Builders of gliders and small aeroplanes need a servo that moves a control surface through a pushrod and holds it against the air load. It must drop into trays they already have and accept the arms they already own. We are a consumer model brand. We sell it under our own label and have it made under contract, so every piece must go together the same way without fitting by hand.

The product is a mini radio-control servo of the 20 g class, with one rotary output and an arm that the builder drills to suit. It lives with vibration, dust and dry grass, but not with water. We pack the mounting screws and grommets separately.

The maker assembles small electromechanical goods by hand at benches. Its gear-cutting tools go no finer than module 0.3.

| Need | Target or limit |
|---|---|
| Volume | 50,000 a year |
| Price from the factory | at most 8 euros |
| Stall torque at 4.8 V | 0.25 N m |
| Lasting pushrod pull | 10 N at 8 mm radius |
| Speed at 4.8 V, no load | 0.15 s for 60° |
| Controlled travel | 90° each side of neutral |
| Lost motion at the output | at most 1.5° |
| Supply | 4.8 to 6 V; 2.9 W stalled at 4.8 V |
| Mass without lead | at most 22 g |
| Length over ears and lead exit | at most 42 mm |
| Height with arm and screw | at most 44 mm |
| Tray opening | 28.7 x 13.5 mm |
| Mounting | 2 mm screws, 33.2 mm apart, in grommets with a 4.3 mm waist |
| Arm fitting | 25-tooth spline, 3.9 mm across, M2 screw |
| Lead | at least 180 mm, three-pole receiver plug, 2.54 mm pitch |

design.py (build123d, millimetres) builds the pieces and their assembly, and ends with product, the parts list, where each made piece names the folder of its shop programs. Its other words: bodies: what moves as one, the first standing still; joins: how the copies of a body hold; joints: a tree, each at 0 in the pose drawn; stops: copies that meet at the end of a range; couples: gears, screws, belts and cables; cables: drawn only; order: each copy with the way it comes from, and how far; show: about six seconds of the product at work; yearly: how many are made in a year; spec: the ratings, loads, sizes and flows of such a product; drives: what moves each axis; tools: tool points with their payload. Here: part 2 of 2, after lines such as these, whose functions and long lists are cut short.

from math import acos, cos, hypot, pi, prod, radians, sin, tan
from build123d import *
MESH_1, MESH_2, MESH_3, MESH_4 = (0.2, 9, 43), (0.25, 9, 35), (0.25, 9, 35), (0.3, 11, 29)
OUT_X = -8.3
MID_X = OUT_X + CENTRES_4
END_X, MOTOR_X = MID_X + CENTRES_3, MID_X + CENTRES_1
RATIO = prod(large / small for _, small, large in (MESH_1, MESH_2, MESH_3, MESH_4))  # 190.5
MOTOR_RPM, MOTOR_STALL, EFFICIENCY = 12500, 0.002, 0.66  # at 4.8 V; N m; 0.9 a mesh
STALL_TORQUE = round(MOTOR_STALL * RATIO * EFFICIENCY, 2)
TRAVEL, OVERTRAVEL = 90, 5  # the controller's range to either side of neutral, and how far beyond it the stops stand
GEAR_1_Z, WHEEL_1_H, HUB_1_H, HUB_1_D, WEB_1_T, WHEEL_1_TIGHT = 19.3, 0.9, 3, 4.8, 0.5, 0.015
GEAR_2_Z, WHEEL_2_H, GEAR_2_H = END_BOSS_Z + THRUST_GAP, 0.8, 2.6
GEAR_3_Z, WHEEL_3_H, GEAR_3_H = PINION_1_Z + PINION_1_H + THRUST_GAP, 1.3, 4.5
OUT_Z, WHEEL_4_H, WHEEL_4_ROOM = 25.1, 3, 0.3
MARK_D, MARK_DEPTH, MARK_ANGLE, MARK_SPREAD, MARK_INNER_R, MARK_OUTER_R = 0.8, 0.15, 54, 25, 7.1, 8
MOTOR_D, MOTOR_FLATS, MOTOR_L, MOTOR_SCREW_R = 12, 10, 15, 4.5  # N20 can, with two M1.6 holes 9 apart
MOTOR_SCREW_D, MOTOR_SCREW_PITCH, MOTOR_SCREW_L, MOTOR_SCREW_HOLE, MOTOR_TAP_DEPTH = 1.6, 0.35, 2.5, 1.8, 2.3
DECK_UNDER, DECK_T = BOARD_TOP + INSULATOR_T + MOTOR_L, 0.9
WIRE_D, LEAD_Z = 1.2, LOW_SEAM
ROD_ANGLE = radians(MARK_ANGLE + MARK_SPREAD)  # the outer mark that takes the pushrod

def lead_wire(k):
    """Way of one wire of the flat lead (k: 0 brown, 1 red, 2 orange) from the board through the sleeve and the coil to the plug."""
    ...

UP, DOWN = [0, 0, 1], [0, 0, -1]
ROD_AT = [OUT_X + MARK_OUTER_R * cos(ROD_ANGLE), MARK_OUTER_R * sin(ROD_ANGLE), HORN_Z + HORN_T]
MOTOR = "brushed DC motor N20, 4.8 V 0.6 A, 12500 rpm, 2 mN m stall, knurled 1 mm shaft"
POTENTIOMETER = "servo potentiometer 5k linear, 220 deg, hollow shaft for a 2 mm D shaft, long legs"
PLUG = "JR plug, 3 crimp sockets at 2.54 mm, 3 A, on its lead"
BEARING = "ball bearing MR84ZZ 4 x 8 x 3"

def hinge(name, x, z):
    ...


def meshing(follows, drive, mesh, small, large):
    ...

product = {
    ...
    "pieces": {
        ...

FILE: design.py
        "Output bush": {"bought": "sintered bronze bush 2 x 5 x 3", "material": "sintered bronze SINT-A50, oil-soaked", "finish": "brass", "grams": 0.33},
        "Bearing inner ring": {"bought": BEARING, "material": "steel", "finish": "steel", "grams": 0.16},
        "Bearing outer ring": {"bought": BEARING, "material": "steel", "finish": "steel", "grams": 0.4},
        "Motor stator": {"bought": MOTOR, "material": "steel", "finish": "zinc steel", "grams": 5.4,
                         "threads": [{"male": False, "d": MOTOR_SCREW_D, "pitch": MOTOR_SCREW_PITCH, "from": [x, 0, 0], "to": [x, 0, -MOTOR_TAP_DEPTH]}
                                     for x in (-MOTOR_SCREW_R, MOTOR_SCREW_R)]},
        "Motor rotor": {"bought": MOTOR, "material": "steel", "finish": "steel", "grams": 0.1},
        "Potentiometer body": {"bought": POTENTIOMETER, "material": "PBT-GF30", "finish": "black plastic", "grams": 0.6},
        "Potentiometer shaft": {"bought": POTENTIOMETER, "material": "acetal (POM)", "finish": "white plastic", "grams": 0.03},
        "Plug housing": {"bought": PLUG, "material": "PA6", "finish": "black plastic", "grams": 0.25},
        "Plug contact": {"bought": PLUG, "material": "phosphor bronze", "finish": "brass", "grams": 0.08},
    },
    "bodies": {
        "case": ["Middle case-1"],
        "output": ["Output gear-1", "Bearing inner ring-1", "Potentiometer shaft-1", "Horn-1", "Horn screw-1"],
        "gear 3": ["Third gear-1"],
        "gear 2": ["Second gear-1"],
        "gear 1": ["First wheel-1", "First pinion-1"],
        "rotor": ["Motor rotor-1", "Motor pinion-1"],
    },
    "joins": [
        ["Motor pinion-1", "Motor rotor-1", "press"],
        ["First wheel-1", "First pinion-1", "press"],
        ["Middle pin-1", "Middle case-1", "press"],
        ["End pin-1", "Middle case-1", "press"],
        ["Output bush-1", "Middle case-1", "press"],
        ["Potentiometer shaft-1", "Output gear-1", "press"],
        ["Bearing inner ring-1", "Output gear-1", "press"],
        ["Bearing outer ring-1", "Gear cover-1", "press"],
        ["Horn-1", "Output gear-1", "press"],
        ["Motor stator-1", "Board-1", "solder"],
        ["Potentiometer body-1", "Board-1", "solder"],
        ["Insulator-1", "Board-1", "glue"],
        ["Label-1", "Gear cover-1", "glue"],
        ["Cushion-1", "Bottom cover-1", "glue"],
    ],
    "joints": [
        {**hinge("output", OUT_X, OUT_Z), "range": [-TRAVEL, TRAVEL]},
        hinge("gear 3", MID_X, GEAR_3_Z),
        hinge("gear 2", END_X, GEAR_2_Z),
        hinge("gear 1", MID_X, GEAR_1_Z),
        hinge("rotor", MOTOR_X, DECK_UNDER),
    ],
    "stops": [{"joint": "output", "at": side * (TRAVEL + OVERTRAVEL), "between": ["Output gear-1", "Middle case-1"]} for side in (-1, 1)],
    "couples": [
        meshing("gear 3", "output", MESH_4, "Third gear-1", "Output gear-1"),
        meshing("gear 2", "gear 3", MESH_3, "Second gear-1", "Third gear-1"),
        meshing("gear 1", "gear 2", MESH_2, "First pinion-1", "Second gear-1"),
        meshing("rotor", "gear 1", MESH_1, "Motor pinion-1", "First wheel-1"),
    ],
    # 0.25 N m at stall and a third of it for good; 0.15 s for 60 deg without load
    "drives": [{"joint": "output", "by": ["Motor stator-1", "Motor rotor-1"], "rated": round(STALL_TORQUE / 3, 2), "peak": STALL_TORQUE,
                "speed": round(6 * MOTOR_RPM / RATIO), "brake": False}],
    # The payload is a pushrod's pull of 10 N, in a hole that the user drills at a mark
    "tools": [{"on": "Horn-1", "at": ROD_AT, "payload_kg": 1}],
    # Supply rail: 4.8 to 6 V from the receiver, 0.75 A at stall, on red and brown; it feeds the H-bridge U2 (1.8 A) and the regulator U3.
    # Logic rail: 3.3 V, 3 mA, from U3; it feeds the controller U1, the bridge's logic and the potentiometer.
    # Motor: driven by U2 through its two tags, which are soldered into the board.
    # Potentiometer: its three legs are soldered into the board, the wiper's to U1's analogue input.
    # Signal: orange, pulses of 1 to 2 ms at 50 Hz, through R1 to U1. No brake and no stop button: with both inputs low the bridge coasts.
    # U1 is bought with the servo program in it: it times the pulse, reads the wiper, pulses the bridge by the difference, and keeps the output within TRAVEL.
    # When the pulses stop, it holds the last angle for as long as it has supply.
    # Neutral and both ends are trimmed over the signal wire at the final test. The program's source is no part of this design.
    "cables": [{"d": WIRE_D, "finish": colour, "through": lead_wire(k)} for k, colour in enumerate(("#6b4a32 plastic", "#c81e28 plastic", "#e08a28 plastic"))],
    "order": [
        {"put": ["Middle case-1"]},
        {"put": ["Output bush-1", "Middle pin-1", "End pin-1"], "from": UP, "travel": 8},
        {"group": "motor", "steps": [
            {"put": ["Motor stator-1", "Motor rotor-1"]},
            {"put": ["Motor pinion-1"], "from": UP, "travel": 4}]},
        {"put": ["@motor"], "from": DOWN, "travel": 20},
        {"put": ["Motor screw-1"], "from": UP, "travel": 14},
        {"group": "first gear", "steps": [
            {"put": ["First wheel-1"]},
            {"put": ["First pinion-1"], "from": UP, "travel": 4}]},
        {"put": ["@first gear"], "from": UP, "travel": 12},
        {"put": ["Second gear-1"], "from": UP, "travel": 9},
        {"put": ["Third gear-1"], "from": UP, "travel": 8},
        {"group": "output shaft", "steps": [
            {"put": ["Output gear-1"]},
            {"put": ["Bearing inner ring-1", "Bearing outer ring-1"], "from": UP, "travel": 9}]},
        {"put": ["@output shaft"], "from": UP, "travel": 18},
        # Teeth, pins and thrust faces are greased before the cover goes on; the pressed bearing keeps it there until it is screwed
        {"put": ["Gear cover-1"], "from": UP, "travel": 19},
        # The potentiometer comes set to neutral, so that its flat meets the tail's. A flat punch under its body and ears pushes it on, with the spline's end on an anvil
        {"put": ["Potentiometer body-1", "Potentiometer shaft-1"], "from": DOWN, "travel": 16},
        {"put": ["Potentiometer screw-1", "Potentiometer screw-2"], "from": DOWN, "travel": 14},
        # The lead, with its plug and sleeve on it, is soldered to the board on the bench; tags and legs are then soldered from the open underside
        {"group": "board", "steps": [
            {"put": ["Board-1"]},
            {"put": ["Insulator-1"], "from": UP, "travel": 4}]},
        {"put": ["@board"], "from": DOWN, "travel": 6},
        {"put": ["Lead sleeve-1"], "path": [[0, 0, -1.5], [-4, 0, 0]]},
        {"put": ["Plug housing-1", "Plug contact-1", "Plug contact-2", "Plug contact-3"], "from": UP, "travel": 5},
        {"group": "bottom", "steps": [
            {"put": ["Bottom cover-1"]},
            {"put": ["Cushion-1"], "from": UP, "travel": 8}]},
        {"put": ["@bottom"], "from": DOWN, "travel": 34},
        {"put": [f"Case screw-{k}" for k in (1, 2, 3, 4)], "from": DOWN, "travel": 58},
        {"put": ["Label-1"], "from": UP, "travel": 22},
        {"put": ["Horn-1"], "from": UP, "travel": 24},
        {"put": ["Horn screw-1"], "from": UP, "travel": 32},
    ],
    "show": [
        {"move": {"output": 45}, "seconds": 0.8},
        {"move": {"output": -45}, "seconds": 1.2},
        {"move": {"output": 85}, "seconds": 1.4},
        {"move": {"output": -85}, "seconds": 1.6},
        {"move": {"output": 0}, "seconds": 1},
    ],
    "spec": {"grams": 19.5, "volts": 4.8, "watts": 2.9,
             "loads": [{"joint": "output", "newton_metres": STALL_TORQUE},
                       {"on": "Horn-1", "newtons": round(1000 * STALL_TORQUE / MARK_OUTER_R), "way": [sin(ROD_ANGLE), -cos(ROD_ANGLE), 0], "at": ROD_AT}],
             "mates": [["Output gear-1", "M2"]]},
}
